Hi, we want to make a robotic hand for adults who have lost the left hand below the elbow and still have a good right one. Clinics tell us the choice today is a plain gripper or a very dear hand, so this is a mid-priced product. Cost matters, but it's worn all day and has to look and work like a hand. Count on 120 a year. Our technicians must be able to swap a finger.

It has five digits and takes its orders from two muscle electrodes. The wearer needs a power grip, a key grip, a fingertip pinch, a three-finger grip and a pointing finger. It should carry 1.5 kg in a power grip, get round an 80 mm bottle, and bear 20 N on any fingertip or on the thumb, and 100 N at the knuckles when someone leans on it. Every digit closes fully within one second. A grip must hold without draining the battery, and with a flat battery the wearer must still get loose. A knock on the back of a finger mustn't break it. The hand turns all the way round at the wrist and stays put under the load. Limits: 200 mm from wrist face to fingertip, 95 mm across the fingers, 55 mm across the wrist face, 600 g.

It bolts to our forearm adapters: a hollow 12 mm spigot and six M3 screws on a 24 mm circle. The forearm holds the battery, 7.4 V and 10 A at most; supply, ground and two electrode signals come across. For wet or dirty work it gets a glove. We have the usual prosthetics workshop (laminating, thermoforming, turning, milling, printing in resin and filament, welding) and suppliers for castings, mouldings, rubber, sheet metal, gears, springs, coatings and circuit boards.

---

**What the loads come to**

- A fingertip load of 20 N is worst on an open long finger. It acts 62 mm from the knuckle and 32 mm from the middle joint. The middle joint follows the knuckle at 0.92 of its speed, so the drive feels 62 + 0.92 × 32 = 91 mm, or 1.8 N m.
- The 1.5 kg weighs 14.7 N. In an 80 mm bottle its centre lies about 60 mm in front of the wrist axis, so it turns the wrist with 0.88 N m.
- 100 N at the knuckles, 101 mm above the wrist face, bends the wrist with about 10 N m.

**Decisions**

1. **One motor for each digit.** One larger motor for all fingers would need clutches before the index finger could point. Five N20 gear motors (1,000 rpm at 6 V) weigh 60 g together.

2. **Motors in the palm, beside their screws.** In a finger, the motor's 32 mm body and 10 mm shaft make 42 mm, but the first segment is 37 mm long. In line under its screw, a middle finger's motor would reach down to about 8 mm above the wrist face, where the wrist's bearing cap stands to 15.5 mm. So each motor lies 10 mm in front of its screw. A motor with its dust cover is 12.6 mm wide, and the four units stand 20.6 mm apart at the knuckles, fanned by 2.5° each.

3. **A screw that locks itself.** A worm at the knuckle would lock too, but on a 7 mm wheel radius 1.8 N m puts 260 N on one or two small teeth. An M4 × 0.7 screw shares its load over about nine threads in a 7 mm nut. Its lead angle is 3.6°, so the grip stays when the current stops, and no brake is needed. Spur gears of 28 and 22 teeth speed the screw up by 1.27. At 7.4 V the nut runs at 18.3 mm/s.

4. **Force.** Each motor's bridge limits it to 1.47 A, or 51 N mm. The screw then gets 40.2 N mm, and 2π × 0.33 × 40.2 / 0.7 = 119 N reaches the nut. Two links push the finger's heel on an arm of 7.4 mm when open, 9.6 mm half closed and 6.2 mm closed. That gives 0.88, 1.1 and 0.74 N m. The 20 N load asks 1,820 / 7.4 = about 250 N of the screw, which hangs by its head in a thrust bearing with a static rating of 640 N.

5. **A link curls the fingertip.** A tendon would need a tensioner and would stretch. A flat steel link crosses the first segment and pushes the outer one closed: 86° for the knuckle's 90°. Two small springs in each finger bring it most of the way back after a knock.

6. **Finger links that give way.** A rigid link would pass every knock into the screw and the printed finger. The finger links are of spring steel, with a slot that gives 7.5 mm of travel and a sprung barb. A knock on the back pulls the nut's trunnions past the barbs, and the finger folds by up to 47°. The barbs are estimated to hold 45 to 60 N, against 26 N of opening pull. The next grip clicks the finger home.

7. **A thumb that is swung by hand and flexed by motor.** A sixth motor would cost room in the ball of the thumb, and the wearer has a good right hand. The swing locks at 0, 29, 62 and 77°: open, key grip, pinch, and tripod or power grip. A 2.5 mm pin sits 12.5 mm from the axis and holds 2 N m with 160 N. The lower pivot is also the button that lifts it. Magnets and two Hall sensors tell the controller at which lock the thumb stands.

8. **A metal skeleton under thin shells.** Frames, chassis and wrist take the loads; the shells' walls are 1.6 mm resin, thicker inside the upper palm where the fingers press. The chassis stands on two feet with four M3 screws. A 100 N forward push at the knuckles asks 100 × 91.5 × 14.1 / (2 × (14.1² + 3.2²)) = 309 N of the most loaded one.

9. **A wrist on a plain seat.** A single-row bearing alone would let the hand tilt within its play. The platform therefore rests on a hardened ring 40 mm across, and a 6803 bearing only centres it and holds it down. Four ball plungers index it every 30°: 4 × 28 N × 17.5 mm = 2.0 N m on 45° flanks, more than twice the load's moment. A four-pole coaxial socket on the axis carries supply and signals, so no wire twists.

10. **Electronics.** One board under the back cover carries five bridges. All five at their limit draw 7.4 A, behind an 8 A fuse. A squeeze lasts 0.3 s, then the bridge sleeps. Each motor's two wires and encoder lead share a six-pole plug. The finger leads lie in clips on the gear guard; the thumb's lead has slack for the swing.

**How the pieces are made at 120 a year**

- Shells, finger segments, thumb and gear guard: printed in resin. Moulds for this many shapes wouldn't pay. Pin bores are reamed after printing; pins that mustn't turn in the resin are bonded.
- Frames, thumb carrier, bracket and wrist platform: milled from 7075. Chassis and bearing cap: 6061. The hub is turned from 7075. The frames' inside corners beside the nut have the cutter's 1.5 mm radius.
- Lead screws and lock button: turned from stainless 303. Nuts: phosphor bronze, turned and cross-tapped. Gears: hobbed, brass on the motor and stainless on the screw.
- Links and lock arm: laser-cut from stainless sheet. The detent ring is also hardened and ground. Springs are coiled from stainless wire, and the circuit board is made to order.
- Pads, thumb boot and button cap: pressed in NBR. Buffers: laser-cut from NBR sheet.
- Bought: motors, bearings, bushes, plungers, dowels, magnets, sensors, connectors and screws, and the hex key with its strap, both still missing from the model.

**Putting it together, and taking it apart**

1. Build five drive units. The screw's gear is pressed on with the screw's head on an anvil, so that no press force goes through balls.
2. Bond the pads, join segments, link and springs, and pin each finger to its drive.
3. Build the thumb and its lock on the carrier, and close the two halves.
4. Set the platform on the hub, tighten the wrist nut until the seat drags by 0.3 N m, and bond it. Add cap and chassis.
5. Fit thumb, upper bracket and lock button, then the four finger units, the gear guard and the board.
6. Plug in the leads, home the drives, and close the shells.

For service, a finger and its drive come out as one unit on two screws, with shells and board off.

**Checked against the brief**

- Length 178 mm (200), width across the fingers 84 mm (95), wrist face 47 mm (55): met.
- Mass: estimated at 470 to 520 g (600); to be weighed.
- Closing, running free at 7.4 V: fingers 13.6 / 18.3 = 0.74 s (1 s), thumb 16.15 / 18.3 = 0.88 s. At 6.4 V, under which the hand only opens, they take 0.86 s and 1.02 s: the thumb misses and needs a faster gear pair. Friction comes on top: to be tested.
- 20 N on a tip: the screw's bearing has 2.5 times the load, and the heel pin presses on resin with about 11 MPa, the coupling link's upper pin with 20 × 32 / 3.76 / (2 × 5.4) = 16 MPa; a resin grade that bears this without creeping has to be chosen; the whole finger and the thumb are to be tested.
- 1.5 kg: four fingers at 9.6 N, with friction of 0.3 on both sides, hold 23 N; to be tested.
- 100 N at the knuckles: feet's screws worked out above; wrist bearing and finger frames to be tested.
- 80 mm bottle: opening estimated at 91 mm; to be tested.
- Pointing: met by separate drives. The four grips have their thumb locks; how the pads meet in them is to be tested.
- Holding without current: the thread's friction angle, about 7° at an efficiency of 0.33, is twice its lead angle: met at rest; under vibration to be tested.
- Flat battery: a 1.5 mm hex key winds a finger open through the back of its knuckle once it is bent by 30° or more, and the lock button frees the thumb's swing. Met from 30° on, if the wearer has the key; below that only the thumb can give way, which is to be tested. There the knuckle's 30°, the middle joint's 28° and the tip's own bend of 36° set the fingertip at 94° to the palm at most, so it hooks no rail once the thumb is away. Bent further, a finger could keep a wearer without the key on a rail, so each hand is to come with the key in a hook-and-loop strap, worn round the forearm outside the glove, where the right hand reaches it; pushing the key through the glove to the screw is to be tested.
- Knocks on a finger's back: release to be tested.
- Full wrist turn, and holding under load: met by working.
- Adapter: 12 mm bore, six M3 on a 24 mm circle: met. The hub has room for 12.3 mm of spigot round a 7 mm socket; the spigot's length and bore have to be asked of the buyer. Supply, 7.4 A of 10 A: met.
- Finger swap: met. Price: not costed; parts and work have to be priced at 120 a year.
- Life in daily wear: not shown; wear and fatigue of nuts, gears and links must be worked out for a number of grips agreed with the buyer.

Weak spots that stay open: an open finger squeezes with only 119 × 7.4 / 91.4 = 9.6 N. A push on a finger's palm side has no release, and the thumb has none at all; how hard a blow they must stand is a question to the buyer. Grip force is judged from motor current alone. The lower palm has little reserve against a hard knob: its 1.6 mm wall needs ribs. Without its glove the hand isn't splash-proof; the glove isn't drawn yet, and its seal at the turning wrist and its drag on the fingers need working out.

design.py (build123d, millimetres) builds the pieces and their assembly, and ends with product, the parts list, where each made piece names the folder of its shop programs. Its other words: bodies: what moves as one, the first standing still; joins: how the copies of a body hold; joints: a tree, each at 0 in the pose drawn; stops: copies that meet at the end of a range; loops: pins that close a linkage; couples: gears, screws, belts and cables; followers: pushed along until they touch; springs: their two ends; cables: drawn only; order: each copy with the way it comes from, and how far; show: about six seconds of the product at work; stands: false if it is held, hung or bolted down; mounted: what a wall, door or bench holds; bends: pressed aside as the other moves; part_of: the larger machine; yearly: how many are made in a year; spec: the ratings, loads, sizes and flows of such a product; drives: what moves each axis; tools: tool points with their payload. Part 1 of 3:

FILE: design.py
"""Five-finger myoelectric left hand: four linked fingers and a thumb on five screw drives; the thumb's locking swing and the wrist are set by hand."""
import functools
import math
from bisect import bisect
from itertools import accumulate

from build123d import *


LOW = Align.CENTER, Align.CENTER, Align.MIN
HIGH = Align.CENTER, Align.CENTER, Align.MAX
CLEAR = {1.6: 1.8, 2: 2.4, 2.5: 2.9, 3: 3.4}  # clearance holes, ISO 273
THREAD_PITCH = {1.6: 0.35, 2: 0.4, 2.5: 0.45, 3: 0.5, 4: 0.7, 6: 1}
CSK = 2.24  # head of a countersunk screw, in diameters
LEAD_IN = 0.3
GAP = 0.3  # between printed pieces that move
WALL = 1.6
RUN = 0.03  # play of a dowel in a reamed bore, where it turns or is bonded
PRESS = 0.02  # a pressed dowel's bore is reamed so much under size; only in metal: in resin, dowels are bonded


def polar(r, angle):
    return r * math.cos(math.radians(angle)), r * math.sin(math.radians(angle))


def turned(point, angle):
    (c, s), (a, b) = polar(1, angle), point
    return a * c - b * s, a * s + b * c


def plus(a, b):
    return tuple(p + q for p, q in zip(a, b))


# Drive unit: z along the lead screw from the frame's foot, the motor at -y
MODULE, MOTOR_TEETH, SCREW_TEETH, GEAR_W, GEAR_Z, BACKLASH = 0.4, 28, 22, 3, -3.5, 0.04
GEAR_HUB, GEAR_BORE, MOTOR_BORE, MOTOR_BORE_FLAT = 4.3, 2.97, 3.04, 1.02  # D bore, bonded on the N20's shaft
MOTOR_Y = -MODULE * (MOTOR_TEETH + SCREW_TEETH) / 2
SCREW_D, SCREW_LEAD, JOURNAL = 4, 0.7, 3  # M4
SCREW_HEAD, SCREW_HEAD_T, HEX_KEY, HEX_DEPTH = 6.5, 1.5, 1.53, 2  # the socket takes a 1.5 hex key, ISO 2936
# The screw's gear is pressed on with the screw's head on an anvil, and holds the 683's inner ring against the screw's shoulder.
# The outer ring follows it, short of the seat's floor, and is bonded where it stands: no press goes through balls, and the screw has no end float.
BEARING_D, BEARING_W, BEARING_SEAT, BEARING_Z, BEARING_DEPTH = 7, 3, 7.03, 1.3, 4.5
THRUST_D, THRUST_H, THRUST_WASHER, SCREW_BUSH = 9, 4, 1.2, 5.5  # F4-9M on the lug: the screw hangs in it by its head
FOOT_H, FOOT_W, FOOT_FRONT, FOOT_WAIST = 5.5, 12.8, -16, -4.4
HEAD_GROOVE = 6.2, 2  # across the foot's underside, for the motor screws' heads
SPINE_W, SPINE_Y = 9.2, 3.7
LUG_Z, LUG_T, LUG_FRONT = 30.8, 3, -4.6
FRAME_H, THREAD_Z = LUG_Z + LUG_T, (BEARING_Z + BEARING_W, LUG_Z - 0.5)
SCREW_TOP = FRAME_H + THRUST_H + SCREW_HEAD_T
MILL_R = 1.5
NUT_D, NUT_W, NUT_Z, NUT_EDGE, TRUNNION, TRUNNION_END = 7, 9.4, 11.3, 0.2, 2.46, 7.1
CLIP_X, CLIP_T, CLIP_SLOT, CLIP_GROOVE = 5.85, 0.5, 0.6, 1.9  # DIN 6799
LINK_X, LINK_T, LINK_W, LINK_EYE, LINK_HOLE, LINK_LEAD_IN = 4.8, 1, 3.2, 2.3, 2.53, 0.25
FOLD, FOLD_SLOT, FOLD_BAR, FOLD_BARB, FOLD_RAMP, FOLD_SLIT = 7.5, 2.7, 1.5, 0.8, 2.4, 1  # the finger link's slot, and the sprung barb that keeps the trunnion at its top
FOLD_ARM, FOLD_ROOT, FOLD_RELIEF = 12, 3.6, 1  # the barb's tapered arm: how far up the link its root lies, and the root's outer and inner radius
BUFFER_W, BUFFER_Y, BUFFER_SLOT, BUFFER_T, THUMB_BUFFER_T = 8.8, (-4.2, 2.1), 4.6, 2.5, 1  # rubber pads on foot and lug, clear of the thread; the nut is on them at both ends of its stroke
MOTOR_W, MOTOR_T, MOTOR_GEARS, MOTOR_CAN, MOTOR_L, GEARBOX_COVER = 12, 10, 9, 15, 32, 0.3  # N20
MOTOR_SHAFT, MOTOR_FLAT, MOTOR_SHAFT_L, MOTOR_BOSS, MOTOR_PILOT, MOTOR_HOLES = 3, 2.5, 10, 4, 4.1, 9
MOTOR_VOLTS, MOTOR_RPM, MOTOR_STALL, MOTOR_RATED, MOTOR_AMPS = 6, 1000, 0.056, 0.014, (0.1, 1.6)  # amps running free and stalled
VOLTS, LIMIT_AMPS, SCREW_EFFICIENCY = 7.4, 1.47, 0.33  # the thread is greased, and locks itself
BREAK_AWAY_AMPS, OPEN_AMPS, HOME_AMPS = 1.2, 0.4, 0.25  # out of a squeeze, on the way open, and on the buffer
TAPE_W, TAPE_T, TAPE_Z, LEAD_W, LEAD_T = 9, 0.2, 20, 4.6, 1.6  # tape holds each lead to its motor

# Fingers: y to the back and z along the finger, from the knuckle
FINGERS = "index", "middle", "ring", "little"
KNUCKLE_Z, PITCH, FAN = 101, 20.6, 2.5
FINGER_W, EAR_W, EAR_R, BARREL_R, FINGER_EDGE = 15, 19.6, 8.5, 9, 1.6
FIRST_L, FORK_R, FORK_W, FORK_Z = 37, 7, 9.6, 21.5
FORK_BACK = 5, 28.5  # inside and top of the fork's back wall
WINDOW_W, WINDOW_Z, SLIT_W, SLIT_Z, REAR_WINDOW_Z = 5.2, (11.6, 17), 1.2, 19.5, (7.5, 10.5)
KNUCKLE_PIN, LINK_PIN, COUPLER_PIN, LONG_PIN_L, HEEL_PIN_L, COUPLER_PIN_L = 3, 2.5, 2, 20, 14, 8  # hardened stainless dowels
MIDDLE_PIN = 3  # one dowel through fork and tongue, across the tongue's slot
KNUCKLE_RANGE, MIDDLE_RANGE = 90, 85.7  # the coupling link gives the middle joint's
OVERRUN = 6  # a knuckle is free so far past straight, for the nut's way into its buffer
CRANK, HEEL_R = (9.6, -45), 3.3
HEEL_SLOT = (-12, -14), (12, -14), (12, -4.1), (3, -4.1), (-12, -2.6)  # the links sweep through it
RELEASE_FROM = 30  # from this knuckle angle on, a hex key reaches the screw's head through the back of the knuckle
ANCHOR, COUPLER_ARM, COUPLER_T = (5, 215), (5.2, -55), 1.5
# Two springs beside the coupling link, from a pin in the first segment to a pin in the link, straighten the finger; their pocket's walls keep them on the pins
RETURN_WIRE, RETURN_SPRING, RETURN_COILS, RETURN_FREE = 0.4, 3.2, 25, 15.6  # over the hooks; 1.7 N open and 4.5 N closed: 10 to 35 N mm at the knuckle, where the finger's weight makes 7
RETURN_X, RETURN_FOOT, RETURN_EYE = 2.9, (2.2, 4.8), 25.5
TONGUE_SLOT, TONGUE_SLOT_TOP, SHOULDER_Z = 2.6, 4, FORK_R + GAP
TONGUE_R = 6.2
DRIVE_AT = 4, -50.8  # the drive's origin, from the knuckle
KNUCKLE = -DRIVE_AT[0], -DRIVE_AT[1]
FRAME_BACK, BRIDGE_Y, BRIDGE_Z, FRAME_SCREWS = 10, 6.2, (29.5, 39.8), (10, 25)
HEEL, TONGUE_W = polar(*CRANK), FORK_W - 2 * GAP
FIRST_BORES = ((0, 0), KNUCKLE_PIN + RUN), ((0, FIRST_L), MIDDLE_PIN + RUN), (HEEL, LINK_PIN + RUN), (RETURN_FOOT, COUPLER_PIN + RUN)
OUTER_BORES = ((0, 0), MIDDLE_PIN + RUN), (polar(*COUPLER_ARM), COUPLER_PIN + RUN)
FINGER_NUT = plus(DRIVE_AT, (0, NUT_Z))
COUPLER_ENDS = polar(*ANCHOR), plus((0, FIRST_L), polar(*COUPLER_ARM))
RETURN_HOOK = tuple(a + (b - a) * RETURN_EYE / math.dist(*COUPLER_ENDS) for a, b in zip(*COUPLER_ENDS))
EAR_HOLES = (KNUCKLE, KNUCKLE_PIN - PRESS), (plus(KNUCKLE, COUPLER_ENDS[0]), LINK_PIN - PRESS), (plus(KNUCKLE, HEEL), 3)  # the last lets the heel pin in
# Skin rows: y and z of the centre, tilt, half width, reach to the front and to the back, fullness in front and behind
OUTER_ROWS = {"long": [(-0.5, 5, 6, 7.5, 7.2, 7.2, 2.6, 2.6), (-2.4, 14, 16, 7.5, 7.1, 7, 2.4, 2.4)], "short": [(-0.5, 5, 6, 7.5, 7.2, 7.2, 2.6, 2.6), (-1.7, 11, 16, 7.5, 7.1, 7, 2.4, 2.4)]}
TIP_AT = {"long": (-6, 23.5), "short": (-4.4, 17.5)}
TIP_TILT = 36  # the fingertip's fixed bend is 20 on the segment's 16
TIP_ROWS = [(0, 2, 0, 7.2, 6.7, 6.5, 2.3, 2.3), (0, 9, 0, 6.8, 6.1, 5.8, 2.3, 2.3), (0, 14, 0, 6.1, 5.2, 4.8, 2.3, 2.3), (0, 17, 0, 4.9, 4, 3.6, 2.3, 2.3), (0, 18.6, 0, 2.9, 2.3, 2.1, 2.1, 2.1), (0, 19.2, 0, 0.9, 0.7, 0.7, 2, 2)]
# A pad is a rubber cap over the whole end of a tip: where its slanted rim crosses the axis, its flat for pinching, and its grooves
PAD, PAD_SLANT, PAD_FLAT_TILT, PAD_GROOVE, PAD_CORE = (9.5, 18.2, (13.5, 15.5)), 45, 15, (0.6, 0.25), (0.68, 0.86)  # the core's share of the tip's width and length
PAD_SPOT = 0, -6, 9.5

# Thumb: x across it, y outward, z up the swing axis; the root's frame leans outward from the ball's centre
SWING_AT, SWING_OPEN = (-34, -18), 30
SWING_KEY, SWING_PINCH, SWING_RANGE = 29, 62, 77  # it locks open, on the index finger's side, on its tip, and between two fingertips
SWING_LOCKS = 0, SWING_KEY, SWING_PINCH, SWING_RANGE
BALL_R, BALL_Z, BALL_FLATS, ROOT_LEAN = 23, 26, (7.5, 44), 38  # a hard ball in the palm's socket, under a boot that covers only the palm's side
SEAM_Z, THUMB_PIVOT, THUMB_CRANK, THUMB_SPREAD, THUMB_RANGE = 49, (10.2, 54.5), 12.5, 25, 60
CUFF, CUFF_FLOOR = 1, 1.3  # the spread tip sinks into the root's mouth
ROOT_ROWS = [(2, 8, 0, 22, 23.2, 27.2, 2, 2.2), (7.5, 16, 0, 19.5, 20.5, 21.4, 2, 2.2), (12.5, 23, 0, 17, 15.6, 16.5, 2.1, 2.3), (14.6, 30, 0, 15.3, 14.5, 14.5, 2.3, 2.4), (15.2, 37, 0, 14.2, 13.9, 14, 2.4, 2.4), (16.2, SEAM_Z, 0, 13.2, 12.8, 13.2, 2.5, 2.3)]
ROOT_BULGE = 29
THUMB_ROWS = [(6, SEAM_Z + GAP - THUMB_PIVOT[1], 0, 11.7, 12.2, 11.9, 2.1, 2.3), (6, 2, 2, 11.7, 11.7, 11.8, 2.1, 2.3), (5.5, 11, 10, 11, 10.4, 10.8, 2.2, 2.2), (2, 22, 28, 9.8, 8.9, 9.8, 2.1, 2.1)]
THUMB_TIP_AT, THUMB_TIP_TILT = (-1, 27), 38
THUMB_TIP_ROWS = [(0, 1, 0, 9.6, 9.2, 9.6, 2.1, 2.1), (0, 7, 0, 9.1, 8.9, 8.9, 2.1, 2.1), (0, 12, 0, 7.7, 7.5, 7.3, 2, 2), (0, 16, 0, 5.7, 5.4, 5.1, 2, 2), (0, 18.2, 0, 3.2, 3, 2.9, 2, 2), (0, 18.9, 0, 1, 1, 1, 2, 2)]
THUMB_PAD, THUMB_PAD_SPOT = (6.5, 18.2, ()), (0, -8.9, 6)
THUMB_CREASE = (-5, 2.5), 17  # the lower rim of the oval pad, from the side: centre and diameter
THUMB_DRIVE_AT, THUMB_NUT_Z, THUMB_FRAME_BACK, THUMB_FRAME_SCREWS = (19.3, 2), 15.4, 7.3, (-5.7, -14)
THUMB_PIN = plus(THUMB_PIVOT, (THUMB_CRANK, 0))
THUMB_BORES = ((0, 0), KNUCKLE_PIN + RUN), ((THUMB_CRANK, 0), LINK_PIN + RUN)
THUMB_NUT = plus(THUMB_DRIVE_AT, (0, THUMB_NUT_Z))
THUMB_TONGUE_W, THUMB_TONGUE_R, THUMB_BRIDGE = 11.2, 4.8, (9.2, 15, 40.3, 47)
CARRIER_X, CARRIER_HEAD_Z, CARRIER_HEAD_R = (7.3, 9.5), (40, 44.15), 4
CARRIER_FOOT_R, CARRIER_FOOT_X, CARRIER_FOOT_Z = 11, -10.5, (7.75, 12)
ROOT_SCREWS, ROOT_SEAT, CABLE_SLOT = ((-2, 12), (-3, -1), (12.1, 43.6)), 11.4, (8.5, 36, 41)
CARRIER_PLATE = (22.5, -0.4), (22.5, 20), (19.5, 43.4), (12, 47), (9.2, 47), (7.5, 34)
SWING_PIN, SWING_PIN_L = 4, 8
# Swing lock: the lower pivot is a push button, which lifts an arm and with it the lock pin out of the platform
LOCK_R, LOCK_PIN, LOCK_HOLE, LOCK_DEPTH, LOCK_TRAVEL, LOCK_EYE, LOCK_ARM_T, LOCK_SHELF = 12.5, 2.5, 2.55, 1.5, 1.8, 2.8, 3, (22, 24.5)
LOCK_BUTTON, LOCK_BUTTON_T, LOCK_STEM, LOCK_THREAD, LOCK_RELIEF = 9, 1, 3.97, 3, (2.3, 1.1)
LOCK_WIRE, LOCK_SPRING, LOCK_COILS, LOCK_FREE = 0.45, 4, 6, 10  # 4 N at rest, 6.5 N pressed
STOP_PIN, STOP_PIN_L, STOP_R, STOP_ANGLE, STOP_SLOT, STOP_DEPTH, STOP_FLOAT = 3, 6, 7.5, -108, 3.2, 2, 0.5  # angle from the tail
BUSH_D, BUSH_L, BUSH_FLANGE, BUSH_T = 5.5, 4, 9.5, 0.75
# At each of the four locks a magnet faces one of two Hall sensors: the lower and the upper by turns, the first two with their north pole, the last two with their south pole
MAGNET_D, MAGNET_T, MAGNET_BOSS, SENSOR, SENSOR_Z = 3, 2, 5.4, (3, 1.5, 4), (22, 30)

# Palm
PALM_TOP, PALM_LID, PALM_SPLIT, PALM_SHOULDER, LID_EDGES, SEAM = 90.2, 1.2, -10, 82, (-3.6, 14.4), 0.2
LID_RIB_W, LID_RIB_END = 3, -4.5  # three ribs between the motors keep the lid off their encoders
PALM_ROWS = [(0, 3, 0, 26.3, 23.5, 23.7, 2, 2), (0, 11, 0, 31.3, 23.5, 25, 2.3, 2.4), (0, 21, 0, 35.5, 22.5, 25.8, 2.8, 2.9), (0, 32, 0, 37.7, 21, 26, 3.4, 3.3), (0, 46, 0, 38.2, 19.3, 26, 4.2, 3.7),
             (0, 67, 0, 38.5, 18.3, 25.5, 4.6, 4.4), (0, 79, 0, 39.2, 18, 23.5, 4.8, 5.2), (0, 86.5, 0, 39.5, 17.8, 20.8, 4.8, 5.4), (0, 89.2, 0, 39.2, 17.3, 18.8, 4.8, 5.4), (0, PALM_TOP, 0, 38.4, 16.4, 17.4, 4.8, 5.4)]
THENAR_AT, THENAR_SWELL = (-33, -16), (-7, -8.5)  # the ball of the thumb: where it swells most, and how far
THENAR_SIDES, THENAR_Z = (20, 48), (3, 30, 48, 62)  # its reach round the palm's edge and across the palm; foot, full height and top
SOCKET_GAP, NECK_RELIEF = 0.6, ((-37, 44), (-40, 46.4), (-50, 46.4), (-50, 44))
GROOVE_TOP, GROOVE_PITCH, GROOVE_W, GROOVE_DEEP, GROOVE_ENDS = 81, 7.4, 1, 0.4, (45, 45, 45, -16)
WEB_GROOVE, DIMPLE_D, DIMPLE_Z, DIMPLE_FLOOR = (55.5, -20), 1.6, 87.5, -17  # a last, short line over the thumb's ball, and a dot under the middle lug
LAP, LAP_FOOT = 1.4, 10  # the back cover's tongue under the palm shell's rim; it starts above the foot's slanted wall
GRIP_Y, GRIP_RAMP = (-19, -15.5), (50.5, 53.5)  # the wall is thicker behind the grooves, where the fingers press; it runs out above the lead clips
# Boot rows: angle round the thumb's ball, radius of the lip on the ball, radius and y of the foot on the palm
BOOT_ROWS = [(-42, 21.5, 27, -23), (-28, 20.5, 29, -24.7), (-12, 19.5, 30, -24.6), (5, 19, 31, -23.7), (22, 19, 31, -23), (38, 19, 31, -23.2), (52, 19.5, 30, -24.2), (66, 20, 28, -25)]
BOOT_T, BOOT_LIP = 1.3, 1
SHELL_SCREWS, SHELL_SEAT, BOSS_D, HEAD_ROOM = ((-19.7, 79.5), (19.7, 79.5), (27.5, 31), (-27.5, 31)), 19, 6, 4.4  # the last one goes into the chassis
INSERT_D, INSERT_L, INSERT_HOLE = 3, 4, 3.1  # bonded in

# Chassis and wrist
CHASSIS_Y, CHASSIS_EDGE, SLOT_PLAY, SLOT_FOOT = (13.2, 16.5), ((22, 14), (30.8, 27), (32, 45), (33.5, 82)), 0.2, -55
RIB_X, RIB_Y, RIB_TOP, RIB_STEP_Y, WINDOW_TOP = (18.5, 22), 3, 35, 9.5, 43
# Each leg stands on a foot with a toe and a heel, and an M3 goes down through each into the platform: 100 N on the knuckles ask 310 N of a screw
LEG_X, LEG_TOP, LEG_TOE, LEG_HEEL, LEG_RELIEF = 14.7, 13.5, (20.5, -3.2), (12.1, 8.2), (19, 20)
LEG_SCREWS, LEG_SCREW_D, LEG_DOWEL, LEG_PIN, LEG_PIN_DEPTH = ((17.6, 0), (14.9, 10.9)), 3, (16.9, 5.4), 2, 5
BRACKET_THREAD, BOARD_THREAD, FOOT_THREAD = 5.5, 4.6, 4  # depths of blind threads
BRACKET_X, BRACKET_W, BRACKET_Z, BRACKET_TOP, BRACKET_STEP, BRACKET_R, BRACKET_SCREWS = -18.3, 4.6, (45, 49), 56, -6, 5, (47.5, 53.5)
PLATFORM_Z, PLATFORM_EDGE, PLATFORM_LIP, ARM_TOP = (3, 9.5), ((10.8, -19.5, 4.3), (21, -6, 6), (21, 10, 4), (17.5, 15.2, 3), (10.5, 19.5, 4.3)), 24, 7
# The platform's hard-anodised, greased underside lies on the detent ring, a plain seat 40 across, which takes the hand's bending moment.
# The 6803 centres it, and the nut on its inner ring draws it down until the seat drags by 0.3 N m. At 19 N m the balls bear half of their static limit.
WRIST_BORE, WRIST_OD, WRIST_W = 17, 26, 5
WRIST_THREAD, WRIST_PITCH, WRIST_NUT_AF, WRIST_NUT_H, WRIST_TAKE_UP = 16, 0.75, 19, 2.5, 0.3
WRIST_Z = PLATFORM_Z[1] - WRIST_W
HUB_D, HUB_T, HUB_EDGE, HUB_SHOULDER, HUB_H, HUB_RELIEF, HUB_RELIEF_Z = 47, 2.6, 0.5, 19.5, 12.3, 14.5, (8, PLATFORM_Z[1])
HUB_PILOT, HUB_PCD, HUB_BOLT, HUB_BOLTS = 12, 24, 3, 6  # the forearm's adapter: pilot 12 H7, six M3 on PCD 24, 2.6 deep
INDEX_R, INDEX_STEPS, INDEX_ANGLES = 17.5, 12, (60, 120, 240, 300)
TRACK_W, TRACK_T, TRACK_HOLE, TRACK_NOSE, TRACK_PLAY = 5, 1.4, 2, 1.6, 0.1  # the hardened, ground ring that the platform and the balls run on
TRACK_Z = PLATFORM_Z[0] - TRACK_T
WRIST_PLUNGER, PLUNGER_PRESS = (6, 14, 3.5, 1, 0.2), 0.1  # thread, length, ball, stroke, and the gap that the nose is set to
WRIST_DIMPLE = 2 * (WRIST_PLUNGER[2] / math.sqrt(2) - (WRIST_PLUNGER[2] / 2 - WRIST_PLUNGER[3] + PLUNGER_PRESS + WRIST_PLUNGER[4]))
DISH_R, DISH_EDGE, DISH_PILOT, DISH_ROUNDED, DISH_NECK = 15.3, 3, 1, (82, 252), 9  # the round heel under the thumb; its edge is rounded from an angle on, over an arc
GUARD_X, GUARD_Y, GUARD_Z, GUARD_T, GUARD_LUG, GUARD_SCREWS = (-15.6, 32), -13.4, (43.3, 53), 1, (22.4, 2, 37), ((24.6, 39.8), (28.8, 39.8))
LEAD_CLIPS, CLIP_ROOM, CLIP_MOUTH, CLIP_H = (-11, -3, 8, 18), (5, 2), 1.8, 7
CAP_R, CAP_ROOM, CAP_H, CAP_EAR, CAP_SCREWS = 14.2, (24.6, 3.2), 6, (2.8, 2.5), ((0, -16.5), (0, 16.5))
COAX_THREAD, COAX_PITCH, COAX_D, COAX_H, COAX_NOSE, COAX_BORE, TAG_PITCH, TAG_H = 8, 0.75, 10, 4, (7, 14.5), (4.4, 17), 2, 2.5
BOARD_Y, BOARD_T, BOARD_W, BOARD_Z, BOARD_R, BOARD_HOLE = 18.5, 1.2, 47, (17, 74), 4, 2.2
BOARD_SCREWS, BOARD_BOSS = ((-20.6, 24), (20.6, 24), (-19.4, 69.5), (19.4, 69.5)), 4
MOTOR_PLUGS = [(x, 35.7) for x in (-7, 0, 7, 14, -14)]
SUPPLY_PLUG, SENSOR_PLUG, BUTTON_AT, LAMP_AT = (10.5, 22.6), (-11, 22.5), (-0.5, 22.5), (0, 70.5)
BUTTON_HOLE, LAMP_HOLE, BUTTON_LEGS, LAMP_LEGS = 11, 4, (6.5, 4.5), 2.54
BUTTON_H, LAMP_H, FILM_D, FILM_T, FILM_Y = 5, 4.4, 10, 0.2, 24.4  # the lamp lies under a sealing film
KEY_RIM, KEY_WEB, KEY_D, KEY_H, KEY_Y = 15, 0.8, 6, 1.8, BOARD_Y + BOARD_T + BUTTON_H  # the button's rubber cap lies on the switch; 6 N work it
PORTS = (BUTTON_AT, KEY_Y, KEY_RIM, BUTTON_HOLE), (LAMP_AT, FILM_Y, FILM_D, LAMP_HOLE)  # place, floor, seat and hole in the back cover
PH_PITCH, PH_W, PH_H, PH_PLUG = 2, 4.5, 6, 2  # JST PH
FIT_BODY, FIT_PLUG, FIT_PITCH, FIT_EARS, FIT_RAMP, FIT_LATCH = (6.7, 7.4, 9.9), 6, 3, 10.1, 1.4, (3.4, 1)  # Micro-Fit 2 x 2


# ---------------------------------------------------------------- sketch and skin helpers
def belt(*circles):
    """The outline of a belt laid anticlockwise round circles (a, b, r)."""
    corners = []
    for (a0, b0, r0), (a1, b1, r1) in zip(circles, circles[1:] + circles[:1]):
        normal = math.degrees(math.atan2(b1 - b0, a1 - a0) - math.acos((r0 - r1) / math.hypot(a1 - a0, b1 - b0)))
        corners += [plus((a0, b0), polar(r0, normal)), plus((a1, b1), polar(r1, normal))]
    with BuildSketch() as outline:
        Polygon(*corners, align=None)
        for a, b, r in circles:
            with Locations((a, b)):
                Circle(r)
    return outline.sketch


def outline(*corners):
    """A polygon whose corners (a, b) or (a, b, r) are rounded by r."""
    points = [c[:2] for c in corners]
    area = sum(p[0] * q[1] - p[1] * q[0] for p, q in zip(points, points[1:] + points[:1]))
    with BuildSketch() as shape:
        Polygon(*(points if area > 0 else points[::-1]), align=None)
        for c in corners:
            if len(c) > 2:
                fillet(shape.vertices().sort_by_distance((*c[:2], 0))[0], c[2])
    return shape.sketch


def span(a0, a1, b0, b1):
    return outline((a0, b0), (a1, b0), (a1, b1), (a0, b1))


def across(sketch, x0, x1):
    """A side view (y, z) drawn out from x0 to x1."""
    with BuildPart() as prism:
        with BuildSketch(Plane.YZ.offset(min(x0, x1))):
            add(sketch)
        extrude(amount=abs(x1 - x0))
    return prism.part


def through(sketch, y0, y1):
    """A front view (x, z) drawn out from y0 to y1."""
    with BuildPart() as prism:
        with BuildSketch(Plane.XZ.offset(-y1)):
            add(sketch)
        extrude(amount=y1 - y0)
    return prism.part


def upright(sketch, z0, z1):
    """A plan (x, y) drawn out from z0 to z1."""
    with BuildPart() as prism:
        with BuildSketch(Plane.XY.offset(z0)):
            add(sketch)
        extrude(amount=z1 - z0)
    return prism.part


def disc(at, d):
    with BuildSketch() as circle:
        with Locations(at):
            Circle(d / 2)
    return circle.sketch


def facing(at, way):
    """A place on a face; way points out of the material."""
    return Plane(at, z_dir=way).location


def tapped(d, depth):
    """A blind thread below z = 0, with the tap drill's run-out under it."""
    with BuildPart() as hole:
        Cylinder(d / 2, depth, align=HIGH)
        Cylinder(tap_drill(d) / 2, depth + 2 * THREAD_PITCH[d], align=HIGH)
    return hole.part


def tap_drill(d):
    return round(d - THREAD_PITCH[d], 2 if d < 3 else 1)


def section(y, z, tilt, half, front, back, *fullness, swell=None):
    """One rounded section of a limb; fullness 2 is an ellipse, 6 nearly square."""
    place, edges, steps = Pos(0, y, z) * Rot(tilt, 0, 0), [], 24 if swell else 16
    for reach, power in zip((-front, back), fullness):
        fine = [Vector(half * math.copysign(abs(c) ** (2 / power), c), reach * (abs(s) ** (2 / power) if 0 < k < 360 else 0)) for k in range(361) for c, s in [polar(1, k / 2)]]
        fine = [p + swell(p.X, p.Y, z) for p in fine] if swell else fine
        run = [0, *accumulate((b - a).length for a, b in zip(fine, fine[1:]))]
        spots = [(bisect(run, s := run[-1] * k / steps) - 1, s) for k in range(1, steps)]
        points = [fine[0], *(fine[i] + (fine[i + 1] - fine[i]) * ((s - run[i]) / (run[i + 1] - run[i])) for i, s in spots), fine[-1]]
        ways = [Vector(0, math.copysign(run[-1] / steps, way * reach)) for way in (1, -1)]
        edges.append(Edge.make_spline(points, ways, parameters=list(range(steps + 1)), scale=False))
    return Wire(edges).moved(place)


def skin(rows, count=22, swell=None):
    """A smooth solid through rows, laid at even steps on curves that don't overshoot them."""
    steps = [math.hypot(math.dist(a[:2], b[:2]), max(abs(v - u) for u, v in zip(a[3:6], b[3:6]))) for a, b in zip(rows, rows[1:])]
    rates = [[(v - u) / h for u, v in zip(a, b)] for a, b, h in zip(rows, rows[1:], steps)]
    slopes = [rates[0], *([2 * p * q / (p + q) if p * q > 0 else 0 for p, q in zip(a, b)] for a, b in zip(rates, rates[1:])), rates[-1]]
    wires = []
    for i in range(count):
        s, k = i * sum(steps) / (count - 1), 0
        while k < len(steps) - 1 and s > steps[k]:
            s, k = s - steps[k], k + 1
        t, h = s / steps[k], steps[k]
        wires.append(section(*[(1 + 2 * t) * (1 - t) ** 2 * a + t * (1 - t) ** 2 * h * p + t * t * (3 - 2 * t) * b + t * t * (t - 1) * h * q for a, b, p, q in zip(rows[k], rows[k + 1], slopes[k], slopes[k + 1])], swell=swell))
    return Solid.make_loft(wires)


def inset(rows, wall):
    """The rows of the room behind a wall."""
    room = []
    for k, row in enumerate(rows):
        a, b = rows[max(k - 1, 0)], rows[min(k + 1, len(rows) - 1)]
        slopes = [(b[i] - a[i] + side * (b[0] - a[0])) / (b[1] - a[1]) for i, side in ((3, 0), (4, -1), (5, 1))]
        room.append((*row[:3], *(size - wall * math.hypot(1, slope) for size, slope in zip(row[3:6], slopes)), *row[6:]))
    return room


def bent(rows, at, tilt):
    return [(*plus(at, turned(row[:2], tilt)), row[2] + tilt, *row[3:]) for row in rows]


# ---------------------------------------------------------------- places
FAN_R = PITCH / math.radians(FAN)
KNUCKLES = [Pos(0, 0, KNUCKLE_Z - FAN_R) * Rot(0, (k - 1.5) * FAN, 0) * Pos(0, 0, FAN_R) for k in range(4)]
MIDDLE_JOINTS = [k * Pos(0, 0, FIRST_L) for k in KNUCKLES]
OUTER_KINDS = "short", "long", "long", "short"
SWING = Pos(*SWING_AT, 0) * Rot(0, 0, 90 + SWING_OPEN)
LEAN = Pos(0, 0, BALL_Z) * Rot(-ROOT_LEAN, 0, 0)
ROOT = SWING * LEAN
THUMB = ROOT * Pos(0, *THUMB_PIVOT)
DRIVES = [k * Pos(0, *DRIVE_AT) for k in KNUCKLES] + [ROOT * Pos(0, *THUMB_DRIVE_AT)]
MOTOR = Pos(0, MOTOR_Y, FOOT_H) * Rot(180, 0, 0)
STOP_AT, LOCK_AT = polar(STOP_R, STOP_ANGLE - 90), (0, -LOCK_R)
LOCK_ARM_TOP, LOCK_BUTTON_Z = CARRIER_FOOT_Z[1] + LOCK_ARM_T, PLATFORM_Z[0] - LOCK_TRAVEL - LOCK_BUTTON_T
SENSOR_X = -sum(RIB_X) / 2
SENSOR_ANGLE = math.degrees(math.atan2(RIB_Y - SWING_AT[1], SENSOR_X - SWING_AT[0]))
MAGNETS = [Pos(0, 0, BALL_Z) * Rot(0, 0, SENSOR_ANGLE - SWING_OPEN - 90 - swing) * Rot(0, 90 - math.degrees(math.asin((z - BALL_Z) / BALL_R)), 0) * Pos(0, 0, BALL_R - 1 - MAGNET_T)
           for z, swing in zip(2 * SENSOR_Z, SWING_LOCKS)]


def leaning(y, z):
    """A point of the thumb root's frame in the swing frame."""
    return plus((0, BALL_Z), turned((y, z), -ROOT_LEAN))


CARRIER_SCREWS = [leaning(THUMB_DRIVE_AT[0] + y, THUMB_DRIVE_AT[1] + FOOT_H / 2) for y in THUMB_FRAME_SCREWS]
ROOT_BOSS_FACES = CARRIER_X[0], CARRIER_X[0], -THUMB_TONGUE_W / 2
CHASSIS_SCREWS = [(p.X, p.Z) for drive in DRIVES[:4] for z in FRAME_SCREWS for p in [(drive * Pos(0, 0, z)).position]] + [(BRACKET_X, z) for z in BRACKET_SCREWS]
BOARD = Pos(0, BOARD_Y, 0) * Rot(0, 0, 180) * Rot(90, 0, 0)


def link_place(start, end, x):
    """Stands a flat link on edge from start to end (y, z), with its underside at x."""
    return Plane((x, *start), x_dir=(0, end[0] - start[0], end[1] - start[1]), z_dir=(1, 0, 0)).location


def spring_place(x):
    return link_place(RETURN_FOOT, RETURN_HOOK, x) * Rot(0, 90, 0) * Rot(0, 0, 90) * Pos(0, 0, -(COUPLER_PIN + RETURN_WIRE) / 2)


def pin_place(at, length, x=0):
    return Pos(x - length / 2, *at) * Rot(0, 90, 0)


# ---------------------------------------------------------------- drive unit
def drive_frame(back):
    """Foot, spine and top lug, with the seats of bearing, bush and motor."""
    foot = outline((FOOT_FRONT, 0), (MOTOR_Y - HEAD_GROOVE[0] / 2, 0), (MOTOR_Y - HEAD_GROOVE[0] / 2, HEAD_GROOVE[1], MILL_R), (MOTOR_Y + HEAD_GROOVE[0] / 2, HEAD_GROOVE[1], MILL_R),
                   (MOTOR_Y + HEAD_GROOVE[0] / 2, 0), (back, 0), (back, FOOT_H), (FOOT_FRONT, FOOT_H))
    spine = outline((0, FOOT_H), (0, 1), (back, 1), (back, FRAME_H), (LUG_FRONT, FRAME_H), (LUG_FRONT, LUG_Z), (SPINE_Y, LUG_Z, MILL_R), (SPINE_Y, FOOT_H, MILL_R))
    with BuildPart() as frame:
        add(across(foot, -FOOT_W / 2, FOOT_W / 2))
        add(across(spine, -SPINE_W / 2, SPINE_W / 2))
        with Locations((0, 0, FRAME_H)):
            CounterSinkHole(SCREW_BUSH / 2, SCREW_BUSH / 2 + LEAD_IN, counter_sink_angle=90)
        with Locations(facing((0, 0, 0), (0, 0, -1))):
            CounterSinkHole(BEARING_SEAT / 2, BEARING_SEAT / 2 + LEAD_IN, BEARING_DEPTH, 90)
        with Locations((0, MOTOR_Y, FOOT_H)):
            Hole(MOTOR_PILOT / 2)
            with GridLocations(MOTOR_HOLES, 0, 2, 1):
                Hole(CLEAR[1.6] / 2)
    return frame.part


def make_finger_frame():
    """The drive frame of a finger, with the two ears of its knuckle."""
    ear_foot = plus(KNUCKLE, polar(EAR_R, 225))
    with BuildSketch() as ear:
        add(disc(KNUCKLE, 2 * EAR_R))
        add(outline(ear_foot, (ear_foot[0] + ear_foot[1] - FRAME_H, FRAME_H), (FRAME_BACK, FRAME_H), (FRAME_BACK, BRIDGE_Z[1]), plus(KNUCKLE, polar(EAR_R, 23))))
    with BuildPart() as frame:
        add(across(ear.sketch, -EAR_W / 2, EAR_W / 2))
        slot = FINGER_W / 2 + GAP
        add(upright(outline((-slot, -20), (slot, -20), (slot, BRIDGE_Y, 3), (-slot, BRIDGE_Y, 3)), FRAME_H, 60), mode=Mode.SUBTRACT)
        add(upright(span(-slot, slot, 0, 20), BRIDGE_Z[1], 60), mode=Mode.SUBTRACT)
        add(drive_frame(FRAME_BACK))
        for side in (-1, 1):
            add(across(span(BRIDGE_Y, FRAME_BACK, BRIDGE_Z[0], FRAME_H), side * SPINE_W / 2, side * FOOT_W / 2))
            add(across(span(FOOT_WAIST, SPINE_Y, 0, FOOT_H), side * SPINE_W / 2, side * FOOT_W / 2), mode=Mode.SUBTRACT)  # the links' tails pass here
        for at, d in EAR_HOLES:
            with Locations(facing((EAR_W / 2, *at), (1, 0, 0))):
                CounterSinkHole(d / 2, d / 2 + LEAD_IN, counter_sink_angle=90)
        with Locations(*[facing((0, FRAME_BACK, z), (0, 1, 0)) for z in FRAME_SCREWS]):
            Hole(2.5 / 2, FRAME_BACK - SPINE_Y)
    return frame.part


def make_thumb_frame():
    with BuildPart() as frame:
        add(drive_frame(THUMB_FRAME_BACK))
        with Locations(*[facing((FOOT_W / 2, y, FOOT_H / 2), (1, 0, 0)) for y in THUMB_FRAME_SCREWS]):
            add(tapped(2, FOOT_THREAD), mode=Mode.SUBTRACT)
    return frame.part


def hex_socket():
    """A broached socket below z = 0, with its pilot hole."""
    with BuildPart() as socket:
        with BuildSketch():
            RegularPolygon(HEX_KEY / 2, 6, major_radius=False)
        extrude(amount=-HEX_DEPTH)
        Cylinder(round(HEX_KEY, 1) / 2, HEX_DEPTH + 0.5, align=HIGH)
    return socket.part


def make_lead_screw():
    with BuildPart() as screw:
        with Locations((0, 0, GEAR_Z)):
            Cylinder(JOURNAL / 2, SCREW_TOP - GEAR_Z, align=LOW)
        with Locations((0, 0, SCREW_TOP)):
            Cylinder(SCREW_HEAD / 2, SCREW_HEAD_T, align=HIGH)
        chamfer([screw.edges().filter_by(GeomType.CIRCLE).sort_by(Axis.Z)[end] for end in (0, -1)], LEAD_IN)
        with Locations((0, 0, THREAD_Z[0])):
            Cylinder(SCREW_D / 2, SCREW_TOP - SCREW_HEAD_T - THREAD_Z[0], align=LOW)  # M4, plain at its major diameter, and the shank over it
        with Locations((0, 0, SCREW_TOP)):
            add(hex_socket(), mode=Mode.SUBTRACT)
    return screw.part


def buffer(thickness):
    with BuildPart() as rubber:
        with BuildSketch():
            add(span(-BUFFER_W / 2, BUFFER_W / 2, *BUFFER_Y))
            with Locations((0, BUFFER_Y[1])):
                SlotCenterToCenter(2 * BUFFER_Y[1], BUFFER_SLOT, rotation=90, mode=Mode.SUBTRACT)
        extrude(amount=thickness)
    return rubber.part


def make_buffer():
    return buffer(BUFFER_T)


def make_thumb_buffer():
    return buffer(THUMB_BUFFER_T)


def make_drive_nut():
    """A barrel nut along z, whose side slides on the frame's spine; the links hang on its trunnions."""
    with BuildPart() as nut:
        Cylinder(TRUNNION / 2, 2 * TRUNNION_END)
        Cylinder(NUT_D / 2, NUT_W)
        chamfer(nut.edges().filter_by(GeomType.CIRCLE).filter_by(lambda e: e.radius > 3 or abs(e.center().Z) > NUT_W / 2 + 1), NUT_EDGE)
        with Locations((0, 0, CLIP_X + CLIP_SLOT / 2), (0, 0, -CLIP_X - CLIP_SLOT / 2)):
            Cylinder(TRUNNION, CLIP_SLOT, mode=Mode.SUBTRACT)
            Cylinder(CLIP_GROOVE / 2, CLIP_SLOT)
        Cylinder(SCREW_D / 2, 2 * NUT_D, rotation=(0, 90, 0), mode=Mode.SUBTRACT)
    return nut.part


def teeth(count):
    """Involute spur teeth, 20 degrees, with a tooth on +x."""
    pitch = MODULE * count / 2
    base, root, tip = pitch * math.cos(math.radians(20)), pitch - 1.25 * MODULE, pitch + MODULE
    involute = lambda r: math.degrees(math.sqrt(max(r * r / base**2 - 1, 0)) - math.acos(min(base / r, 1)))
    half = lambda r: math.degrees((math.pi * MODULE / 2 - BACKLASH) / (2 * pitch)) + involute(pitch) - involute(r)
    with BuildSketch() as wheel:
        with BuildLine():
            for k in range(count):
                mid, step = 360 * k / count, 360 / count
                for side in (-1, 1):
                    ThreePointArc(*[polar(r, mid + side * half(r)) for r in (root, pitch, tip)])
                ThreePointArc(*[polar(tip, mid + side * half(tip)) for side in (-1, 0, 1)])
                ThreePointArc(polar(root, mid + half(root)), polar(root, mid + step / 2), polar(root, mid + step - half(root)))
        make_face()
    return wheel.sketch


def make_motor_gear():
    with BuildPart() as gear:
        extrude(teeth(MOTOR_TEETH), GEAR_W, dir=(0, 0, 1))
        with BuildSketch():  # D bore for the N20's shaft, flat to +x
            Circle(MOTOR_BORE / 2)
            add(span(MOTOR_BORE_FLAT, MOTOR_BORE, -MOTOR_BORE, MOTOR_BORE), mode=Mode.SUBTRACT)
        extrude(amount=GEAR_W, mode=Mode.SUBTRACT)
    return gear.part


def make_screw_gear():
    with BuildPart() as gear:
        extrude(teeth(SCREW_TEETH), GEAR_W, dir=(0, 0, 1))
        Cylinder(GEAR_HUB / 2, BEARING_Z - GEAR_Z, align=LOW)  # the hub bears on the inner ring
        Hole(GEAR_BORE / 2)
    return gear.part


def link(length, thickness, holes, tail=None):
    """A flat bar from x = 0 to length, with holes (x, d)."""
    with BuildPart() as bar:
        with BuildSketch() as flat:
            add(span(0, length, -LINK_W / 2, LINK_W / 2))
            with Locations(*[(x, 0) for x, _ in holes]):
                Circle(LINK_EYE)
            if tail:
                add(tail[0])
            fillet(flat.vertices().filter_by(lambda v: abs(abs(v.Y) - LINK_W / 2) < 0.01), 2)
            if tail:
                add(tail[1], mode=Mode.SUBTRACT)
        extrude(amount=thickness)
        for x, d in holes:
            with Locations((x, 0, thickness)):
                CounterSinkHole(d / 2, d / 2 + LINK_LEAD_IN, counter_sink_angle=90)
    return bar.part


def fold_tail():
    """The finger link's tail and its slot. Two barbs hold 45 to 60 N, twice the drive's opening pull: 4 N on the fingertip's back, or 13 N end-on.
    A harder knock pulls the trunnion past them, and the finger folds by up to 47 degrees; its springs bring it back to the ramp, and the next grip clicks it home."""
    half, throat = FOLD_SLOT / 2, FOLD_SLOT / 2 - FOLD_BARB
    crest = -math.sqrt((LINK_HOLE / 2) ** 2 - throat**2)
    tip, root = crest - GAP - FOLD_RAMP, (FOLD_ARM, FOLD_ROOT - half - FOLD_BAR)
    with BuildSketch() as tail:
        with Locations((-FOLD / 2, 0)):
            SlotCenterToCenter(FOLD, FOLD_SLOT + 2 * FOLD_BAR)
        add(belt((0, 0, half + FOLD_BAR), (*root, FOLD_ROOT)))
    with BuildSketch() as slot:
        Circle(LINK_HOLE / 2)
        add(disc((-FOLD, 0), FOLD_SLOT))
        add(outline((0, -LINK_HOLE / 2), (crest, -half), (-FOLD, -half), (-FOLD, half), (tip, half), (crest - GAP, throat), (0, throat)))
        add(span(tip - FOLD_SLIT, tip, 0, FOLD_SLOT + FOLD_BAR))  # frees the tip of the arm that carries the barb
        add(belt((0, LINK_HOLE / 2, FOLD_SLIT / 2), (*root, FOLD_RELIEF)))  # parts the arm from the bar that takes the thrust
    return tail.sketch, slot.sketch


FINGER_LINK_L, THUMB_LINK_L, COUPLING_LINK_L = math.dist(FINGER_NUT, HEEL), math.dist(THUMB_NUT, THUMB_PIN), math.dist(*COUPLER_ENDS)
FINGER_LINK = FINGER_LINK_L, LINK_T, [(FINGER_LINK_L, LINK_HOLE)]
THUMB_LINK = THUMB_LINK_L, LINK_T, [(0, LINK_HOLE), (THUMB_LINK_L, LINK_HOLE)]
COUPLING_LINK = COUPLING_LINK_L, COUPLER_T, [(0, LINK_HOLE), (RETURN_EYE, COUPLER_PIN - PRESS), (COUPLING_LINK_L, COUPLER_PIN + RUN)]


def make_finger_link():
    return link(*FINGER_LINK, fold_tail())


def make_thumb_link():
    return link(*THUMB_LINK)


def make_coupling_link():
    return link(*COUPLING_LINK)


# ---------------------------------------------------------------- fingers
def make_first_segment():
    sweep, room = KNUCKLE_RANGE + OVERRUN, RETURN_SPRING / 2 + GAP
    anchor_path = [polar(ANCHOR[0], ANCHOR[1] + OVERRUN - sweep * k / 4) for k in range(4)]
    with BuildPart() as first:
        add(across(first_side(), -FINGER_W / 2, FINGER_W / 2))
        fillet([e for face in first.faces().filter_by(Axis.X) for e in face.edges()], FINGER_EDGE)
        fork = outline((-12, FORK_Z), (FORK_BACK[0], FORK_Z, 1.5), FORK_BACK, (12, FORK_BACK[1]), (12, 50), (-12, 50))
        add(across(fork, -FORK_W / 2, FORK_W / 2), mode=Mode.SUBTRACT)
        tunnel = belt(*[(*p, LINK_EYE + 0.4) for p in anchor_path[::-1]], (1.2, FORK_Z, 3.4))
        add(across(tunnel, -COUPLER_T / 2 - GAP, COUPLER_T / 2 + GAP), mode=Mode.SUBTRACT)
        add(across(key_way(), -COUPLER_T / 2 - GAP, COUPLER_T / 2 + GAP), mode=Mode.SUBTRACT)
        add(across(belt((*RETURN_FOOT, room), (RETURN_FOOT[0], FORK_BACK[1], room), (*RETURN_HOOK, room + GAP)), -FORK_W / 2, FORK_W / 2), mode=Mode.SUBTRACT)  # the springs' pocket
        with BuildSketch() as curved_slot:  # the anchor pin passes through it
            with BuildLine():
                path = CenterArc((0, 0), ANCHOR[0], ANCHOR[1] - KNUCKLE_RANGE, sweep)
            SlotArc(path, LINK_PIN + 2 * GAP)
        add(across(curved_slot.sketch, -FINGER_W, FINGER_W), mode=Mode.SUBTRACT)
        for side in (-1, 1):
            add(across(outline(*HEEL_SLOT), side * (LINK_X - 0.25), side * (LINK_X + LINK_T + 0.25)), mode=Mode.SUBTRACT)
        add(through(span(-WINDOW_W / 2, WINDOW_W / 2, *WINDOW_Z), -12, 3), mode=Mode.SUBTRACT)
        add(through(span(-WINDOW_W / 2, WINDOW_W / 2, REAR_WINDOW_Z[0], WINDOW_Z[0] + 0.4), 1, 12), mode=Mode.SUBTRACT)
        add(through(span(-SLIT_W / 2, SLIT_W / 2, WINDOW_Z[0], SLIT_Z), -12, 0), mode=Mode.SUBTRACT)
        for at, d in FIRST_BORES:
            add(across(disc(at, d), -FINGER_W, FINGER_W), mode=Mode.SUBTRACT)
    return first.part


RETURN_L = math.dist(RETURN_FOOT, RETURN_HOOK) + COUPLER_PIN + RETURN_WIRE


def make_return_spring():
    with BuildPart() as spring:
        Cylinder(RETURN_SPRING / 2, RETURN_L, align=LOW)
        Hole(RETURN_SPRING / 2 - RETURN_WIRE)
    return spring.part


def key_way():
    """What the screw's axis sweeps in the knuckle barrel, from the side: the hex key's way."""
    near, reach = DRIVE_AT[0] - COUPLER_T / 2 - GAP, 2 * BARREL_R
    nearest = [turned((near, 0), -angle) for angle in range(RELEASE_FROM, KNUCKLE_RANGE + 1, 20)]
    return outline(turned((near, reach), -RELEASE_FROM), *nearest, turned((near, -reach), -KNUCKLE_RANGE), (-reach, -reach), (reach, -reach))


def first_side():
    """The first segment from the side: knuckle barrel, heel and fork."""
    with BuildSketch() as side:
        add(belt((0, 0, BARREL_R), (0, FIRST_L, FORK_R)))
        add(belt((0, 0, BARREL_R), (*HEEL, HEEL_R)))
    return side.sketch


def over_rim(size):
    """The end of a tip beyond its pad's slanted rim."""
    rim = [plus((0, size[0]), polar(r, PAD_SLANT)) for r in (-15, 15)]
    return across(outline(*rim, (rim[1][0], 30), (rim[0][0], 30)), -20, 20)


def pad_core(rows, play=0):
    """The stub of the tip that the pad is drawn over."""
    wide, long = PAD_CORE
    return skin([(0, long * row[1] + play, 0, *(wide * v + play for v in row[3:6]), *row[6:]) for row in rows], 10)


def pad(rows, size):
    """A rubber cap. In the pinch, the flats on finger and thumb lie on each other."""
    _, flat, grooves = size
    with BuildPart() as rubber:
        add(skin(rows, 16))
        add(over_rim(size), mode=Mode.INTERSECT)
        add(pad_core(rows, 0.1), mode=Mode.SUBTRACT)
        with Locations(Pos(0, 0, flat) * Rot(PAD_FLAT_TILT, 0, 0)):
            Box(20, 20, 5, align=LOW, mode=Mode.SUBTRACT)
        if grooves:
            floor = skin(inset(rows[:-1], PAD_GROOVE[1]), 12)
            add([upright(span(-10, 10, -10, 0), z, z + PAD_GROOVE[0]) - floor for z in grooves], mode=Mode.SUBTRACT)
    return rubber.part


def make_finger_pad():
    return pad(TIP_ROWS, PAD)


def tip_place(kind):
    return Pos(0, *TIP_AT[kind]) * Rot(TIP_TILT, 0, 0)

def outer_segment(kind):
    eye, half = polar(*COUPLER_ARM), TONGUE_W / 2
    with BuildPart() as outer:
        add(skin(OUTER_ROWS[kind] + bent(TIP_ROWS, TIP_AT[kind], TIP_TILT)))
        add(across(span(-12, 12, -5, SHOULDER_Z), -12, 12), mode=Mode.SUBTRACT)
        add(across(belt((-1, SHOULDER_Z + 1, 4.8), (0, 0, TONGUE_R), (*eye, 2.6)), -half, half))
        add(across(outline((-9, -9), (9, -9), (9, TONGUE_SLOT_TOP + 2), (3, TONGUE_SLOT_TOP + 2), (0, TONGUE_SLOT_TOP), (-9, TONGUE_SLOT_TOP)), -TONGUE_SLOT / 2, TONGUE_SLOT / 2), mode=Mode.SUBTRACT)
        for at, d in OUTER_BORES:
            add(across(disc(at, d), -FINGER_W, FINGER_W), mode=Mode.SUBTRACT)
        add(tip_place(kind) * over_rim(PAD), mode=Mode.SUBTRACT)
        add(tip_place(kind) * pad_core(TIP_ROWS))
    return outer.part


def make_long_outer_segment():
    return outer_segment("long")


def make_short_outer_segment():
    return outer_segment("short")


# ---------------------------------------------------------------- thumb
THUMB_TIP = Pos(0, *THUMB_TIP_AT) * Rot(THUMB_TIP_TILT, 0, 0)
THUMB_PAD_ROWS = [(0, -4, *THUMB_TIP_ROWS[0][2:])] + THUMB_TIP_ROWS


def make_thumb_pad():
    return pad(THUMB_PAD_ROWS, THUMB_PAD)


def make_thumb_tip():
    nose = THUMB_PIVOT[1] - SEAM_Z - GAP
    half = THUMB_TONGUE_W / 2 + GAP
    with BuildSketch() as relief:  # the corner that swings down to the seam
        add(outline((0, -nose), (0, 0), polar(nose, 270 - THUMB_RANGE), plus(polar(nose, 270 - THUMB_RANGE), polar(12, 180 - THUMB_RANGE)), (-15, -10), (0, -10)))
        Circle(nose, mode=Mode.SUBTRACT)
    with BuildSketch() as tongue_room:
        Circle(THUMB_TONGUE_R + 0.4)
        add(outline(*[turned((THUMB_TONGUE_R + 0.4, z), THUMB_SPREAD) for z in (-13, 0)], (0, 0), (-3.7, 3.6), (-15, -2), (-15, -10)))
    with BuildSketch() as link_room:
        add(disc((THUMB_CRANK, 0), 2 * LINK_EYE + 1))
        add(outline(*[plus((THUMB_CRANK, 0), turned((LINK_EYE, z), THUMB_SPREAD - 4)) for z in (-11, 0)], (THUMB_CRANK - 1.5, 2.3), (0, -5), (0, -10)))
    with BuildSketch() as crease:
        add(disc(THUMB_CREASE[0], THUMB_CREASE[1] + PAD_GROOVE[0]))
        add(disc(THUMB_CREASE[0], THUMB_CREASE[1] - PAD_GROOVE[0]), mode=Mode.SUBTRACT)
    rows = THUMB_ROWS + bent(THUMB_TIP_ROWS, THUMB_TIP_AT, THUMB_TIP_TILT)
    with BuildPart() as tip:
        add(skin(rows))
        add(THUMB_TIP * across(crease.sketch, -15, 15) - skin(inset(rows[1:-2], GROOVE_DEEP), 14), mode=Mode.SUBTRACT)
        add(across(relief.sketch, -15, 15), mode=Mode.SUBTRACT)
        add(across(tongue_room.sketch, -half, half), mode=Mode.SUBTRACT)
        for side in (-1, 1):
            add(across(link_room.sketch, side * (LINK_X - 0.25), side * (LINK_X + LINK_T + 0.25)), mode=Mode.SUBTRACT)
        for at, d in THUMB_BORES:
            add(across(disc(at, d), -15, 15), mode=Mode.SUBTRACT)
        add(THUMB_TIP * over_rim(THUMB_PAD), mode=Mode.SUBTRACT)
        add(THUMB_TIP * pad_core(THUMB_PAD_ROWS))
    return tip.part


def ball_rows(wall):
    """The root's tail: a ball, fuller on its outer side."""
    r, bulge = BALL_R - wall, ROOT_BULGE - wall
    return [(0, -r * c, 0, r * s, r * s, (r + (bulge - r) * s**3) * s, 2, 2) for angle in (8, 22, 36, 50, 64, 78, 90) for c, s in [polar(1, angle)]]


def above(z, neck):
    """All over the ball's top flat, up to where the thumb's neck rises."""
    return across(outline((-30, z), (neck, z), (neck + 20, z + 20), (-30, z + 20)), -30, 30)


def carrier_foot(grow=0):
    return belt((0, 0, CARRIER_FOOT_R + grow), (*LOCK_AT, LOCK_EYE + grow))


def over_floor(drop=0):
    """All over the slanted floor of the root's mouth, on which the spread tip's base comes to lie."""
    depth = THUMB_PIVOT[1] - SEAM_Z + drop
    return across(outline(*[plus(THUMB_PIVOT, turned(p, -THUMB_SPREAD)) for p in ((-15, -depth), (30, -depth), (30, 20), (-15, 20))]), -20, 20)


def root_mouth():
    y, z, tilt, *sizes, front, back = ROOT_ROWS[-1]
    with BuildPart() as mouth:
        extrude(Face(section(y, z + 1, tilt, *(v - CUFF for v in sizes), front, back)), 12, dir=(0, 0, -1))
        add(over_floor(), mode=Mode.INTERSECT)
    return mouth.part


@functools.cache
def root_shell():
    """Both halves of the thumb's root, in the swing frame."""
    rows = ball_rows(WALL) + inset(ball_rows(0)[-1:] + ROOT_ROWS, WALL)[1:]
    rows[-1] = (rows[-1][0], SEAM_Z - WALL, *rows[-1][2:])
    with BuildPart() as room:
        add(LEAN * skin(rows, 26))
        add(upright(span(-40, 40, -40, 40), 0, BALL_FLATS[0] + WALL), mode=Mode.SUBTRACT)
        add(above(BALL_FLATS[1] - WALL, 11), mode=Mode.SUBTRACT)
        add(LEAN * over_floor(CUFF_FLOOR), mode=Mode.SUBTRACT)
        for at, face in zip(ROOT_SCREWS, ROOT_BOSS_FACES):  # bosses that clamp the carrier
            add(across(disc(leaning(*at), BOSS_D), CARRIER_X[1], 30), mode=Mode.SUBTRACT)
            add(across(disc(leaning(*at), BOSS_D), -30, min(face, 0)), mode=Mode.SUBTRACT)
        with Locations(*MAGNETS):
            Cylinder(MAGNET_BOSS / 2, 4, align=LOW, mode=Mode.SUBTRACT)
    with BuildPart() as shell:
        add(LEAN * skin(ball_rows(0) + ROOT_ROWS, 26))
        add(upright(span(-40, 40, -40, 40), 0, BALL_FLATS[0]), mode=Mode.SUBTRACT)
        add(above(BALL_FLATS[1], 10), mode=Mode.SUBTRACT)
        add(room.part, mode=Mode.SUBTRACT)
        add(upright(carrier_foot(GAP), 0, CARRIER_FOOT_Z[1]), mode=Mode.SUBTRACT)
        add(upright(span(-CARRIER_HEAD_R - GAP, CARRIER_X[1] + GAP, -CARRIER_HEAD_R - GAP, CARRIER_HEAD_R + GAP), CARRIER_HEAD_Z[0], 50), mode=Mode.SUBTRACT)
        add(LEAN * root_mouth(), mode=Mode.SUBTRACT)
        add(LEAN * across(outline((6.8, SEAM_Z + 1), (6.8, THUMB_BRIDGE[3]), (THUMB_BRIDGE[1] - 2, THUMB_BRIDGE[3]), (THUMB_BRIDGE[1] + 0.3, THUMB_BRIDGE[3] - 2), (THUMB_BRIDGE[1] + 0.3, THUMB_BRIDGE[2]),
                                  (25.5, THUMB_BRIDGE[2]), (25.5, SEAM_Z + 1)), -LINK_X - LINK_T - GAP, LINK_X + LINK_T + GAP), mode=Mode.SUBTRACT)  # tongue and links
        add(LEAN * across(span(THUMB_BRIDGE[0] - GAP, CARRIER_PLATE[2][0] + 1, THUMB_BRIDGE[2], THUMB_BRIDGE[3] + SEAM), -THUMB_TONGUE_W / 2, CARRIER_X[1]), mode=Mode.SUBTRACT)  # the carrier's bridge
        add(LEAN * Pos(0, *THUMB_DRIVE_AT) * upright(span(-FOOT_W / 2 - 0.2, FOOT_W / 2 + 0.2, 0, THUMB_FRAME_BACK + 0.2), -0.2, FOOT_H + 0.5), mode=Mode.SUBTRACT)  # the drive's foot
        add(through(span(-CABLE_SLOT[0], 1, *CABLE_SLOT[1:]), -30, -10), mode=Mode.SUBTRACT)
        with Locations(*MAGNETS):
            Cylinder(MAGNET_D / 2 + 0.1, 2 * MAGNET_T, mode=Mode.SUBTRACT)
    return shell.part


def magnet_tab(play=0):
    """The key grip's magnet lies on the seam: the front half takes its boss, on a round tab."""
    return MAGNETS[1] * upright(disc((0, 0), MAGNET_BOSS + 2 * (SEAM + play)), -1, 5)


def make_thumb_root_back():
    with BuildPart() as half:
        add(root_shell())
        split(bisect_by=Plane.YZ.offset(SEAM / 2))
        add(magnet_tab(SEAM), mode=Mode.SUBTRACT)
        for at in ROOT_SCREWS:
            add(across(disc(leaning(*at), CLEAR[2]), CARRIER_X[1] - 1, 30), mode=Mode.SUBTRACT)
            add(across(disc(leaning(*at), HEAD_ROOM), ROOT_SEAT, 30), mode=Mode.SUBTRACT)
    return half.part


def make_thumb_root_front():
    with BuildPart() as half:
        add(root_shell())
        add(across(span(-40, 70, 0, 80), -SEAM / 2, 30) - magnet_tab(), mode=Mode.SUBTRACT)
        for at, face in zip(ROOT_SCREWS, ROOT_BOSS_FACES):
            if face > 0:
                add(across(disc(leaning(*at), BOSS_D - 0.2), -1, face))
            add(across(disc(leaning(*at), INSERT_HOLE), face - INSERT_L - 0.8, face + 1), mode=Mode.SUBTRACT)
    return half.part
